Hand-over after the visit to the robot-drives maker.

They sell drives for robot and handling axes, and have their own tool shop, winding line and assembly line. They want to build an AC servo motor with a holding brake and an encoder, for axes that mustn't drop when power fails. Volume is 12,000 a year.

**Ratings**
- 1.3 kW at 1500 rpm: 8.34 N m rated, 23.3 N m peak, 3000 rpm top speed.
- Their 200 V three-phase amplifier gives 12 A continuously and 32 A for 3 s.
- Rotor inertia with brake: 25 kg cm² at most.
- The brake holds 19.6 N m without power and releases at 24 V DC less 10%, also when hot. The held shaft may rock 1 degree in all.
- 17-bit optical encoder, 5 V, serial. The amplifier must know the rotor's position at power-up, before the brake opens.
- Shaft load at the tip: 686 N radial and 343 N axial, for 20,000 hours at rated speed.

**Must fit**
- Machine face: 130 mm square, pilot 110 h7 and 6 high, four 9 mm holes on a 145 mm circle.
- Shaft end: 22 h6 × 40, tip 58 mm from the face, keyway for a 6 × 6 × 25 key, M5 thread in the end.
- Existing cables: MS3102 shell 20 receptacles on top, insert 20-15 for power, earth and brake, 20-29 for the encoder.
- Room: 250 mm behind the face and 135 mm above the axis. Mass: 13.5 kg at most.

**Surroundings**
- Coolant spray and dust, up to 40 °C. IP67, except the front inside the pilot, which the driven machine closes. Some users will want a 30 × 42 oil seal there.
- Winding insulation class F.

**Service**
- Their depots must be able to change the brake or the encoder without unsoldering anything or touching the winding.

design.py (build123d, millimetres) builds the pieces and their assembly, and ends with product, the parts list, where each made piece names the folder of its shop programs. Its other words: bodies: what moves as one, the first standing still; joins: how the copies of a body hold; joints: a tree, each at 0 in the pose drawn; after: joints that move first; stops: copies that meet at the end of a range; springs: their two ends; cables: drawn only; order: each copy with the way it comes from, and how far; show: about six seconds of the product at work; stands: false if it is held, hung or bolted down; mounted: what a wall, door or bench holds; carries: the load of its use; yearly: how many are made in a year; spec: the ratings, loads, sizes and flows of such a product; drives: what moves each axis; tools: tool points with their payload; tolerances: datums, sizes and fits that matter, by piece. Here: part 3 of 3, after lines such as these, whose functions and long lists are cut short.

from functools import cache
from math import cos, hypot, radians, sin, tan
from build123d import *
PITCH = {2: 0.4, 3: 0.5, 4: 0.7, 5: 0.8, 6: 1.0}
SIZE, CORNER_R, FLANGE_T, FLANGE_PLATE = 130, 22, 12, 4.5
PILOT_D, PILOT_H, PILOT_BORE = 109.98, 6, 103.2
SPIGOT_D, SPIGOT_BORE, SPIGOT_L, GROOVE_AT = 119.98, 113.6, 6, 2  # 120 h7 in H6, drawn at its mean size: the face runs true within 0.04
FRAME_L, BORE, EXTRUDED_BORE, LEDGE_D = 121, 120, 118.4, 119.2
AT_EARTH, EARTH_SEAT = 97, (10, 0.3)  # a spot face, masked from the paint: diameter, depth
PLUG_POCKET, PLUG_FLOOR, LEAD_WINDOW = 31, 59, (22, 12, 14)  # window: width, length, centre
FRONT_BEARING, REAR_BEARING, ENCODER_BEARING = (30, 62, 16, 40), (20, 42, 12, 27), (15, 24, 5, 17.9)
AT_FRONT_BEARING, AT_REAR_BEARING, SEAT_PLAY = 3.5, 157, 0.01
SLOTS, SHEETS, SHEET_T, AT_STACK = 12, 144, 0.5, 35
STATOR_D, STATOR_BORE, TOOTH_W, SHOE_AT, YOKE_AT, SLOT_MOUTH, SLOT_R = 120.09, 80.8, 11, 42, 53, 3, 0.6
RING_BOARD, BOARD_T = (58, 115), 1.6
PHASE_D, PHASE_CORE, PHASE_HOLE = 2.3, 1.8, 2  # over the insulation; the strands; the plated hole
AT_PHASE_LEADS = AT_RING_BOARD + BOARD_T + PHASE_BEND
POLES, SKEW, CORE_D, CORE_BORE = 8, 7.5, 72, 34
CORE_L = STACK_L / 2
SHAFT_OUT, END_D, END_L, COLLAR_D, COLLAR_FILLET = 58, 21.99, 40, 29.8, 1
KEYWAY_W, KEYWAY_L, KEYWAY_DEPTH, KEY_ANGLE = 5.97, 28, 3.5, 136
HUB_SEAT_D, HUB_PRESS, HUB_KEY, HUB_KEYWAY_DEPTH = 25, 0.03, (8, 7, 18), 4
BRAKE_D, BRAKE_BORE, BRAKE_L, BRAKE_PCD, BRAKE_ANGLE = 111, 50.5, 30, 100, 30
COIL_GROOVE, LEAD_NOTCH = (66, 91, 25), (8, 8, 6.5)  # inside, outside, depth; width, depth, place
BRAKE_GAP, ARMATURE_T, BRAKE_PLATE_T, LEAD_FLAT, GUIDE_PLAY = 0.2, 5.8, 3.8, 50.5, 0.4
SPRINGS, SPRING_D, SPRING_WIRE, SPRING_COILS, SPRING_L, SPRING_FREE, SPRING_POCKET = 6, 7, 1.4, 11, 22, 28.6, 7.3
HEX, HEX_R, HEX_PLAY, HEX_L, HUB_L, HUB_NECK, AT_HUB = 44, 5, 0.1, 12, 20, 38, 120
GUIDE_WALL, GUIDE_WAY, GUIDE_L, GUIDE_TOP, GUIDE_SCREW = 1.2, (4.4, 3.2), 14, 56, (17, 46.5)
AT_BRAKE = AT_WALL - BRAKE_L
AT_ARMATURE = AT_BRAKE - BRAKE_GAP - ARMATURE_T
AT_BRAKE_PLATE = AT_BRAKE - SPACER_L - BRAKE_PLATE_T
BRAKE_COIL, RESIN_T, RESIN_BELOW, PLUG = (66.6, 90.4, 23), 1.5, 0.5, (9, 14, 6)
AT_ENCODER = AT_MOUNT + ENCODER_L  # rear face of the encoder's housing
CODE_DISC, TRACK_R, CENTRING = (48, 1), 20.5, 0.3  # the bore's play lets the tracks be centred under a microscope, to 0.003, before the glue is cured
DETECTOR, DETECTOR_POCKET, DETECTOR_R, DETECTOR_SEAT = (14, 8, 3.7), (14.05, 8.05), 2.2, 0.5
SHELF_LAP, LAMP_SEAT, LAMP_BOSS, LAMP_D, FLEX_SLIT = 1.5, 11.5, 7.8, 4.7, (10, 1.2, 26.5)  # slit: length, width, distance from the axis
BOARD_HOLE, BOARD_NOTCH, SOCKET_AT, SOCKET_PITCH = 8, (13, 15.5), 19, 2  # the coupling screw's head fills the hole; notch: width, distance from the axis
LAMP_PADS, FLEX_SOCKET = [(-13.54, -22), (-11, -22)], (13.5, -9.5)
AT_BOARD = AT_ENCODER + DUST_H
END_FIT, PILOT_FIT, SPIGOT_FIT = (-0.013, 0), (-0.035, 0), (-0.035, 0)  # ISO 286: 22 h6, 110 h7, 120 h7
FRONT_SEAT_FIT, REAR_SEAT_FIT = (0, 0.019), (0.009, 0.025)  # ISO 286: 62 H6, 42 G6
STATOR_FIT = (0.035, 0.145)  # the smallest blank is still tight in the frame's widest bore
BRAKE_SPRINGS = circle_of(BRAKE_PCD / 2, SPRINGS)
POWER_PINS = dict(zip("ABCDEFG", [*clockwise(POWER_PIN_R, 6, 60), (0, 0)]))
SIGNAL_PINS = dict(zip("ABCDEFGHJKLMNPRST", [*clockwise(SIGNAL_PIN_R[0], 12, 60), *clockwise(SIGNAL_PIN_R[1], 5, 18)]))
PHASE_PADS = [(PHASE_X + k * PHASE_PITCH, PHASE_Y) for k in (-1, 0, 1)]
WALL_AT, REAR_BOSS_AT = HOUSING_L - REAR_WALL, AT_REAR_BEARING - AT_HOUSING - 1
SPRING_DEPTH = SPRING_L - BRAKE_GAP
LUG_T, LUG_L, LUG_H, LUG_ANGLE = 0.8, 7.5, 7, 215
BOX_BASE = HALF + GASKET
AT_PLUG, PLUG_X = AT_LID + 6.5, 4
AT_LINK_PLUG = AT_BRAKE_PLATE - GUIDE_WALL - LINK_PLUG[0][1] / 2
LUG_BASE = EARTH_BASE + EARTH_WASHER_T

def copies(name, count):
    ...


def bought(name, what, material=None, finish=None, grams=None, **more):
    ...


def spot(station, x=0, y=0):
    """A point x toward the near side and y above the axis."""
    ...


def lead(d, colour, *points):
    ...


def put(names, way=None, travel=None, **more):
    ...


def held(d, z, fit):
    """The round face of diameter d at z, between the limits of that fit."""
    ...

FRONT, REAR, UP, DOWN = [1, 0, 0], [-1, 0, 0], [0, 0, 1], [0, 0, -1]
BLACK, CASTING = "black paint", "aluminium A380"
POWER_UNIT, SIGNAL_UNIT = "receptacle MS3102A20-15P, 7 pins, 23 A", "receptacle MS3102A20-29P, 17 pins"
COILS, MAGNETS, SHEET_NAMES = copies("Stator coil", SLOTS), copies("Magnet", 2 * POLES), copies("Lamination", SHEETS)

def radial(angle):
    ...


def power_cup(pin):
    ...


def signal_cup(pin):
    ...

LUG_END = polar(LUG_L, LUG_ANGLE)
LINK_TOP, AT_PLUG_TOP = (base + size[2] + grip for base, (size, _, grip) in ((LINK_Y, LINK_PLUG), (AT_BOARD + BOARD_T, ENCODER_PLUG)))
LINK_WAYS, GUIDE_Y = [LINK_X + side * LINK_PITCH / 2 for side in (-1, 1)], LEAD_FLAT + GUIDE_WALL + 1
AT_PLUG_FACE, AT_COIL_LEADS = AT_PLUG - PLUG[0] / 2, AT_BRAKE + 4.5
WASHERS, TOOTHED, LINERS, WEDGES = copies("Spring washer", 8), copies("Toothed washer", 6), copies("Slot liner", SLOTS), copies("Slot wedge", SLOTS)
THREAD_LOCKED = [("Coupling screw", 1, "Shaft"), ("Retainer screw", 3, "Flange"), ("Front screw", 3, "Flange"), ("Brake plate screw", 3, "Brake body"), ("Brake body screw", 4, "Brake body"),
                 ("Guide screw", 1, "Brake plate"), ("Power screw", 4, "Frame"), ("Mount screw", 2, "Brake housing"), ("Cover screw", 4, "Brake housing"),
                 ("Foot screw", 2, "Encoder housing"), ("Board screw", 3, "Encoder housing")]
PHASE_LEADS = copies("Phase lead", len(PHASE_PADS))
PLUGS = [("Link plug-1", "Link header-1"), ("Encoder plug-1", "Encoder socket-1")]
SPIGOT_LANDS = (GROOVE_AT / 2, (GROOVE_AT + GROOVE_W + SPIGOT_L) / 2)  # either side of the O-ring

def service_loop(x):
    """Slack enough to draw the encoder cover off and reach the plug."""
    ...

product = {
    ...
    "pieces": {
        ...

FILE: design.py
        **bought("Rear bearing inner ring", "ball bearing 6004-2RS, 20 x 42 x 12", "bearing steel 100Cr6", "steel", 24),
        **bought("Rear bearing outer ring", "ball bearing 6004-2RS, 20 x 42 x 12", "bearing steel 100Cr6", "steel", 45),
        **bought("Tail seal", "rotary shaft seal DIN 3760 A 14 x 22 x 4, FKM", "rubber FKM", "brown rubber", 2),
        **bought("Encoder bearing inner ring", "ball bearing 6802-ZZ C3, 15 x 24 x 5", "bearing steel 100Cr6", "steel", 2.5),
        **bought("Encoder bearing outer ring", "ball bearing 6802-ZZ C3, 15 x 24 x 5", "bearing steel 100Cr6", "steel", 4.9),
        **bought("Encoder wave washer", "wave spring washer 23.6 x 21 x 0.3 for a 24 mm bearing, 1.8 high when free", "spring steel", "blackened steel", 0.2, flexible=True),
        **bought("Front circlip", "circlip DIN 471 30x1.5", "spring steel", "blackened steel", 3, flexible=True),
        **bought("Hub circlip", "circlip DIN 471 25x1.2", "spring steel", "blackened steel", 2, flexible=True),
        **bought("Encoder circlip", "circlip DIN 471 15x1", "spring steel", "blackened steel", 1, flexible=True),
        **bought("Wave washer", "wave spring washer 41 x 34.5 x 0.5 for a 42 mm bearing, 3.3 high when free", "spring steel", "blackened steel", 2, flexible=True),
        **bought("Brake lining", "holding-brake friction lining ring 91 x 80 x 1, static friction 0.4 (0.35 at least) on steel to 150 C", "phenolic laminate", "brown plastic", 3),
        **bought("Brake coil", "self-bonding enamelled copper wire 0.39 mm, 1450 turns, 52 ohm, taped: magnet coil 24 V 11 W", "copper", "copper", 385),
        **bought("Brake resin", "epoxy potting resin for the brake coil", "epoxy", "black plastic", 8),
        **bought("Brake plug", "keyed two-pole wire-to-wire plug and socket, 3 A, 125 C", "PA6", "white plastic", 1),
        **bought("Link header", "keyed two-pole side-entry header, 2 mm pitch, 3 A, 125 C", "PA6", "white plastic", 0.3),
        **bought("Link plug", "keyed two-pole crimp plug, 2 mm pitch, 3 A, 125 C", "PA6", "white plastic", 0.2),
        **bought("Code disc", "glass encoder disc 48 x 14 x 1: 1024 lines and ten Gray-code tracks", "glass", "clear", 4),
        **bought("Detector", "opto encoder chip (iC-LNB class) on its carrier with flat lead, 5 V, 110 C: Gray code, differential sine and cosine, 17-bit interpolator to 6000 rpm, lamp control, SPI", "FR4", "black plastic", 1),
        **bought("Lamp", "infrared encoder LED 850 nm with collimating lens, +-3 degrees, TO-18, 125 C", "steel", "nickel", 0.3),
        **bought("Encoder socket", "Molex CLIK-Mate header 502443-0570, 105 C", "PA6", "white plastic", 0.7),
        **bought("Encoder plug", "Molex CLIK-Mate plug 502439-0500, 105 C", "PA6", "white plastic", 0.4),
        **bought("Power receptacle", POWER_UNIT, "aluminium", BLACK, 24),
        **bought("Power insert", POWER_UNIT, "rubber CR", "black rubber", 9),
        **bought("Power pin", POWER_UNIT, "brass", "nickel", 1.3),
        **bought("Signal receptacle", SIGNAL_UNIT, "aluminium", BLACK, 24),
        **bought("Signal insert", SIGNAL_UNIT, "rubber CR", "black rubber", 9),
        **bought("Signal pin", SIGNAL_UNIT, "brass", "nickel", 0.6),
        **bought("Receptacle gasket", "flange gasket for MS3102 shell 20", "rubber NBR", "black rubber", 1),
        **bought("Earth lug", "right-angle ring cable lug M4, 2.5 mm2", "copper", "tin", 1),
        **bought("Frame O-ring", "O-ring 117 x 1.5, NBR 70", "rubber NBR", "black rubber", 0.8),
        **bought("Front O-ring", "O-ring 100 x 1.5, NBR 70", "rubber NBR", "black rubber", 0.7),
        **bought("Flange screw", "ISO4762 M6x20", finish="blackened steel"),
        **bought("Housing screw", "ISO4762 M6x45", finish="blackened steel"),
        **bought("Front screw", "ISO4762 M4x10", finish="blackened steel"),
        **bought("Retainer screw", "ISO10642 M4x12"),
        **bought("Cover screw", "ISO4762 M4x14", finish="blackened steel"),
        **bought("Coupling screw", "ISO4762 M4x16"),
        **bought("Brake plate screw", "ISO10642 M4x25"),
        **bought("Brake body screw", "ISO10642 M4x16"),
        **bought("Earth screw", "ISO7045 M4x6"),
        **bought("Earth washer", "toothed lock washer DIN 6798 A 4.3", "spring steel", "zinc steel", 0.2),
        **bought("Toothed washer", "toothed lock washer DIN 6798 A 3.2", "spring steel", "nickel", 0.1),
        **bought("Spring washer", "curved spring washer for M3, 3.2 x 6 x 0.5", "spring steel", "nickel", 0.1),
        **bought("Stator dowel", "ISO2338 4x8"),
        **bought("Brake dowel", "ISO2338 4x8"),
        **bought("Guide screw", "ISO7045 M3x5"),
        **bought("Power screw", "pan head machine screw DIN 7985, M3, 40 long", "steel", "nickel", 2.5, threads=[{"male": True, "d": 3, "pitch": PITCH[3], "from": [0, 0, 0], "to": [0, 0, -40]}]),
        **bought("Box screw", "ISO7045 M3x10", finish="nickel"),
        **bought("Signal screw", "ISO7045 M3x8", finish="nickel"),
        **bought("Lid screw", "ISO7045 M3x8", finish="nickel"),
        **bought("Mount screw", "ISO7045 M3x6"),
        **bought("Foot screw", "ISO7045 M3x6"),
        **bought("Board screw", "ISO7045 M2x14"),
    },
    "bodies": {
        "stator": ["Frame-1"],
        "rotor": ["Shaft-1", *copies("Rotor core", 2), *MAGNETS, *copies("Magnet wrap", 2), "Front bearing inner ring-1", "Front circlip-1", "Rear bearing inner ring-1",
                  "Brake hub-1", "Hub key-1", "Hub circlip-1",
                  "Brake disc-1", *copies("Brake lining", 2),  # the disc floats 0.1 on the hexagon when the brake lets go
                  "Encoder shaft-1", *copies("Encoder bearing inner ring", 2), "Encoder circlip-1", "Code disc-1", "Coupling screw-1"],
        "armature": ["Armature-1"],
    },
    "joins": [
        *[[a, b, "glue"] for a, b in zip(SHEET_NAMES, SHEET_NAMES[1:])],  # the sheets' bonding varnish
        *[[sheet, "Frame-1", "press"] for sheet in SHEET_NAMES[:-6]],  # shrunk in, wet with retaining compound; the last six lie in the bore's relief
        ["Stator dowel-1", "Frame-1", "press"], ["Brake dowel-1", "Brake housing-1", "press"], ["Tail seal-1", "Brake housing-1", "press"],
        *[[name, "Connection board-1", "solder"] for name in (*COILS, *PHASE_LEADS)],  # lead-free tin-silver-copper solder
        *[[name, "Potting-1", "glue"] for name in ("Frame-1", "Connection board-1", *copies("End insulator", 2), *COILS, *WEDGES)],
        *[[a, b, "glue"] for a, b in zip(LINERS, COILS)],  # by the resin that soaks the coils
        ["Rating label-1", "Frame-1", "glue"], ["Label film-1", "Rating label-1", "glue"],
        *[[name, "Shaft-1", "press"] for name in (*copies("Rotor core", 2), "Brake hub-1", "Front bearing inner ring-1", "Rear bearing inner ring-1")],
        *[[name, f"{piece}-{k // POLES + 1}", "glue"] for k, name in enumerate(MAGNETS) for piece in ("Rotor core", "Magnet wrap")],
        *[[name, "Brake disc-1", "glue"] for name in copies("Brake lining", 2)],
        ["Brake coil-1", "Brake body-1", "glue"], ["Brake resin-1", "Brake body-1", "glue"], ["Brake plug-1", "Brake housing-1", "glue"], ["Link header-1", "Lead guide-1", "glue"],
        *[[name, "Encoder housing-1", "glue"] for name in copies("Encoder bearing outer ring", 2)],
        *[[name, "Encoder shaft-1", "press"] for name in copies("Encoder bearing inner ring", 2)],
        ["Code disc-1", "Encoder shaft-1", "glue"], ["Detector-1", "Encoder housing-1", "glue"], ["Lamp-1", "Dust ring-1", "glue"],
        ["Encoder socket-1", "Encoder board-1", "solder"],
        *[[*pair, "press"] for pair in PLUGS],  # held by their contacts and latches
        *[[f"{kind} insert-1", f"{kind} receptacle-1", "press"] for kind in ("Power", "Signal")],
        *[[name, f"{kind} insert-1", "press"] for kind, pins in (("Power", POWER_PINS), ("Signal", SIGNAL_PINS)) for name in copies(f"{kind} pin", len(pins))],
        *[[name, f"{tapped_piece}-1", "glue"] for screw, count, tapped_piece in THREAD_LOCKED for name in copies(screw, count)],  # thread locker, which also seals
    ],
    "joints": [
        {"name": "brake", "type": "slide", "on": "stator", "moves": "armature", "at": spot(AT_ARMATURE), "axis": REAR, "range": [0, BRAKE_GAP]},
        {"name": "shaft", "type": "hinge", "on": "stator", "moves": "rotor", "at": spot(0), "axis": FRONT, "after": {"brake": BRAKE_GAP}},
    ],
    "stops": [
        {"joint": "brake", "at": 0, "between": ["Armature-1", "Brake lining-2"]},
        {"joint": "brake", "at": BRAKE_GAP, "between": ["Armature-1", "Brake body-1"]},
    ],
    "springs": [{"copy": name, "from": ["stator", spot(AT_BRAKE + SPRING_DEPTH, *p)], "to": ["armature", spot(AT_BRAKE - BRAKE_GAP, *p)]} for name, p in zip(copies("Brake spring", SPRINGS), BRAKE_SPRINGS)],
    "drives": [
        {"joint": "shaft", "by": ["Stator coil-1", "Magnet-1"], "rated": 8.34, "peak": 23.3, "speed": 18000, "brake": True},  # four coils of 88 turns in parallel a phase: 0.84 N m/A
    ],
    "tools": [{"on": "Shaft-1", "at": spot(-SHAFT_OUT), "payload_kg": 70}],
    # Supply, all from the separate amplifier:
    #   motor    3 x 200 V, 10.7 A, 28 A peak: power pins A, B, C (23 A), 2 mm2 leads for 200 C, soldered to the pins' cups and, through the frame's slot, into the connection board
    #   earth    pin D to the lug on the frame's bare spot face; toothed washers bond the box and the receptacle's shell to the frame through their screws
    #   brake    24 V DC, 0.47 A, switched by an outside relay: power pins E, F to the link plug beside the phase leads, through the lead guide to the plug under the lid, and on to the coil
    #   encoder  5 V, 0.1 A: signal pins H, G; data on C, D; frame on J; through the plug to the encoder board, whose flat lead feeds and reads the detector; the detector regulates the lamp
    # Current in the order A, B, C turns the shaft anticlockwise, seen from its end.
    # The Gray code gives the angle, and so the poles' position, at standstill with the brake on; the processor stores its offset to the magnets at the final test.
    # Fuses, overload trip and stop circuit are the amplifier's. The power leads' spare length for soldering lies folded in the box and is left out
    "cables": [
        *[lead(PHASE_D, colour, (spot(AT_PHASE_LEADS, x, RING_BOARD[1] / 2), UP), (spot(AT_PHASE_LEADS, x, BORE / 2), UP), power_cup(pin)) for colour, (x, _), pin in zip(("red", "white", "blue"), PHASE_PADS, "ABC")],
        lead(2.3, "green", (spot(AT_EARTH - LUG_END[0], -LUG_END[1], LUG_BASE + LUG_H), UP), power_cup("D")),
        *[lead(1.1, colour, (spot(AT_LINK_PLUG, x, LINK_TOP), UP), (spot(AT_LINK_PLUG - 0.5, x - 0.9, BOX_BASE + 2), [0.25, 0.1, 0.96]), power_cup(pin)) for colour, x, pin in zip(("red", "black"), LINK_WAYS, "EF")],
        *[lead(1.1, colour, (spot(AT_BRAKE_PLATE - GUIDE_WALL, x, GUIDE_Y), REAR), (spot(AT_BRAKE_PLATE + GUIDE_L, x, GUIDE_Y), REAR), (spot(AT_BRAKE + LEAD_NOTCH[1], x, BRAKE_D / 2 + 2), [-0.7, 0, 0.7]),
               (spot(AT_PLUG_FACE, x, PLUG_FLOOR + 3), REAR)) for colour, x in zip(("red", "black"), LINK_WAYS)],
        *[lead(1.1, colour, (spot(AT_COIL_LEADS, x, (BRAKE_COIL[1] ** 2 / 4 - x**2) ** 0.5), UP), (spot(AT_COIL_LEADS, x, BRAKE_D / 2), UP), (spot(AT_PLUG_FACE, x, PLUG_FLOOR + 3), REAR))
          for colour, x in (("red", PLUG_X - 0.7), ("black", PLUG_X + 0.7))],
        *[lead(1, colour, *service_loop((k - 2) * SOCKET_PITCH), signal_cup(pin)) for k, (colour, pin) in enumerate(zip(("red", "black", "blue", "white", "green"), "HGCDJ"))],
        *[lead(0.8, colour, (spot(AT_ENCODER + LAMP_SEAT + 4, x, -TRACK_R), REAR), (spot(AT_ENCODER + LAMP_SEAT + 10, (x + pad[0]) / 2, x - TRACK_R), [0, 1, 0]), (spot(AT_BOARD + BOARD_T, *pad), FRONT))
          for colour, x, pad in zip(("black", "red"), (-1.25, 1.25), LAMP_PADS)],
        lead(0.3, "orange", (spot(AT_ENCODER + 0.6, 0, -TRACK_R - DETECTOR[1] / 2), DOWN), (spot(AT_ENCODER + 2.6, 0, -FLEX_SLIT[2]), REAR), (spot(AT_BOARD + BOARD_T + 1, 0, -FLEX_SLIT[2]), REAR),
             (spot(AT_BOARD + BOARD_T + 5, 7, -TRACK_R - 2), [0, -0.7, 0.7]), (spot(AT_BOARD + BOARD_T + 0.2, *FLEX_SOCKET), FRONT)),
    ],
    "order": [
        put("Frame-1"), put("Stator dowel-1", UP, 10),
        {"group": "stator", "steps": [
            put(SHEET_NAMES[0]), *[put(name, REAR, 2) for name in SHEET_NAMES[1:]],
            put("End insulator-1", FRONT, 10), put("End insulator-2", REAR, 10), put(LINERS, REAR, 90), put(COILS, in_place="wound"), put(WEDGES, REAR, 90),
            {"group": "connection board", "steps": [put("Connection board-1"), put(PHASE_LEADS, REAR, 5)]},  # soldered from the front, before the board goes on the coils
            put("@connection board", REAR, 10)]},
        put("@stator", FRONT, 120), put("Potting-1", in_place="poured"),  # the phase leads go in ahead of the board, and are drawn out through the slot before potting
        {"group": "rotor", "steps": [
            put("Shaft-1"), put("Rotor core-1", REAR, 155), put("Rotor core-2", REAR, 120),
            put(MAGNETS[:POLES], FRONT, 40), put(MAGNETS[POLES:], REAR, 40), put(copies("Magnet wrap", 2)[0], in_place="wound"), put(copies("Magnet wrap", 2)[1], in_place="wound"),
            {"group": "flange", "steps": [
                put("Flange-1"), put("Frame O-ring-1", REAR, 10), put(["Front bearing inner ring-1", "Front bearing outer ring-1"], REAR, 20),
                put("Bearing retainer-1", REAR, 5), put(copies("Retainer screw", 3), REAR, 15)]},
            put("@flange", FRONT, 85), put("Front circlip-1", FRONT, 65),  # pressed on by the bearing's inner ring, through the open front
            {"group": "front cover", "steps": [put("Front cover-1"), put("Front O-ring-1", FRONT, 5)]},
            put("@front cover", FRONT, 65), put(copies("Front screw", 3), FRONT, 20),
            put("Hub key-1", radial(KEY_ANGLE), 10), put("Brake hub-1", REAR, 70), put("Hub circlip-1", REAR, 50),
            put(["Rear bearing inner ring-1", "Rear bearing outer ring-1"], REAR, 35)]},
        put("@rotor", FRONT, 180), put(copies("Flange screw", 4), FRONT, 30),
        {"group": "rear end", "steps": [
            put("Brake housing-1"), put("Brake dowel-1", REAR, 10), put("Frame O-ring-2", FRONT, 10), put("Tail seal-1", FRONT, 55), put("Wave washer-1", FRONT, 50),
            {"group": "brake", "steps": [
                put("Brake body-1"), put("Brake coil-1", FRONT, 25), put("Brake resin-1", in_place="poured"), put(copies("Brake spring", SPRINGS), FRONT, 25),
                put(copies("Brake spacer", 3), FRONT, 5), put("Armature-1", FRONT, 15),
                {"group": "disc", "steps": [put("Brake disc-1"), put("Brake lining-1", FRONT, 5), put("Brake lining-2", REAR, 5)]},  # once bonded, the linings are ground to 5.00 over both
                put("@disc", FRONT, 10), put("Brake plate-1", FRONT, 5), put(copies("Brake plate screw", 3), FRONT, 30),  # a hexagon gauge centres and clocks the disc until the springs clamp it
                put("Lead guide-1", FRONT, 20), put("Guide screw-1", FRONT, 10), put("Link header-1", FRONT, 6)]},
            put("@brake", FRONT, 50), put(copies("Brake body screw", 4), REAR, 20), put("Brake plug-1", UP, 12)]},
        put("@rear end", REAR, 70), put(copies("Housing screw", 4), REAR, 50),  # the keyway clocks the hub to the disc, and 24 V at the open brake plug lets the disc settle on it
        {"group": "encoder", "steps": [
            put("Encoder housing-1"), put("Detector-1", REAR, 5),
            {"group": "spindle", "steps": [
                put("Encoder shaft-1"), put(["Encoder bearing inner ring-2", "Encoder bearing outer ring-2"], FRONT, 15), put("Encoder wave washer-1", FRONT, 15),
                put(["Encoder bearing inner ring-1", "Encoder bearing outer ring-1"], FRONT, 15),  # pressed until the tool stops on the shaft's end, which sets the disc's gap
                put("Encoder circlip-1", FRONT, 6)]},
            put("@spindle", REAR, 20), put("Code disc-1", REAR, 5), put("Dust ring-1", REAR, 12), put("Lamp-1", REAR, 8),
            {"group": "board", "steps": [put("Encoder board-1"), put("Encoder socket-1", REAR, 5)]},
            put("@board", REAR, 15), put(copies("Board screw", 3), REAR, 18), put("Encoder mount-1", FRONT, 6), put(copies("Foot screw", 2), FRONT, 10)]},
        put("@encoder", REAR, 15), put(copies("Mount screw", 2), REAR, 25), put("Coupling screw-1", REAR, 25), put("Encoder plug-1", REAR, 10),
        {"group": "cover", "steps": [
            put("Encoder cover-1"), put("Receptacle gasket-2", UP, 5),
            put(["Signal receptacle-1", "Signal insert-1", *copies("Signal pin", len(SIGNAL_PINS))], UP, 20), put(WASHERS[4:], UP, 20), put(copies("Signal screw", 4), UP, 20)]},
        put("Cover gasket-1", REAR, 35), put("@cover", REAR, 35), put(copies("Cover screw", 4), REAR, 45),
        put("Lid gasket-1", UP, 5), put("Lid-1", UP, 5), put(WASHERS[:4], UP, 5), put(copies("Lid screw", 4), UP, 12),
        put("Link plug-1", UP, 15),  # the power leads are threaded through the gaskets and the box, then soldered to their cups and sleeved with the receptacle held above it
        put("Earth washer-1", UP, 5), put("Earth lug-1", UP, 5), put("Earth screw-1", UP, 10), put("Box gasket-1", UP, 10), put("Connector box-1", UP, 10), put(TOOTHED[:2], UP, 30), put(copies("Box screw", 2), UP, 30),
        put("Receptacle gasket-1", UP, 5), put(["Power receptacle-1", "Power insert-1", *copies("Power pin", len(POWER_PINS))], UP, 20), put(TOOTHED[2:], UP, 20), put(copies("Power screw", 4), UP, 45),
        put("Rating label-1", UP, 5), put("Label film-1", UP, 5),
    ],
    "show": [
        {"move": {"brake": BRAKE_GAP}, "seconds": 0.4},
        {"move": {"shaft": 90}, "seconds": 0.8},
        {"move": {"shaft": -90}, "seconds": 1},
        {"move": {"shaft": 1080}, "seconds": 3.4, "steady": True},
        {"move": {"brake": 0}, "seconds": 0.4},
    ],
    "tolerances": {
        "Shaft": {"features": [held(END_D, END_L / 2 - SHAFT_OUT, END_FIT)]},
        "Rotor core": {"features": [{"at": [0, 0, CORE_L / 2], "d": CORE_BORE, "size": "H7"}]},  # its press fit alone carries the torque
        "Brake hub": {"features": [{"at": [0, 0, HUB_L / 2], "d": HUB_SEAT_D, "size": "H6"}]},
        "Lamination": {"features": [held(STATOR_D, SHEET_T / 2, STATOR_FIT)]},
        "Frame": {"features": [{"at": [0, 0, z], "d": BORE, "size": "H6"} for z in (SPIGOT_L / 2, FRAME_L / 2, FRAME_L - SPIGOT_L / 2)]},
        "Flange": {"features": [held(PILOT_D, -PILOT_H / 2, PILOT_FIT), held(FRONT_BEARING[1] + SEAT_PLAY, AT_FRONT_BEARING + FRONT_BEARING[2] / 2, FRONT_SEAT_FIT),
                                *[held(SPIGOT_D, FLANGE_T + z, SPIGOT_FIT) for z in SPIGOT_LANDS]]},
        "Brake housing": {"features": [held(REAR_BEARING[1] + 2 * SEAT_PLAY, WALL_AT - REAR_BEARING[2] / 2, REAR_SEAT_FIT), *[held(SPIGOT_D, -z, SPIGOT_FIT) for z in SPIGOT_LANDS]]},
    },
    "carries": [{"on": ["Shaft-1"], "newtons": 686}],
    "stands": False,
    "mounted": ["Flange-1"],
    "spec": {
        "size": [281, 130, 183.5], "grams": 12000, "volts": 200, "watts": 1300,
        "ip": 67,  # except the front face inside the pilot, which the driven machine closes
        "mates": [["Flange-1", "PCD 145"]],
        "work": [{"drive": "brake", "by": "motor", "out": "brake", "travel": BRAKE_GAP, "rated": 1130}],  # the coil's pull at 21.6 V, 100 C and a gap of 0.25, against 800 N of springs
        "loads": [{"on": "Shaft-1", "newtons": 343, "way": REAR, "at": spot(-SHAFT_OUT)}, {"joint": "shaft", "newton_metres": 23.3}],
    },
}
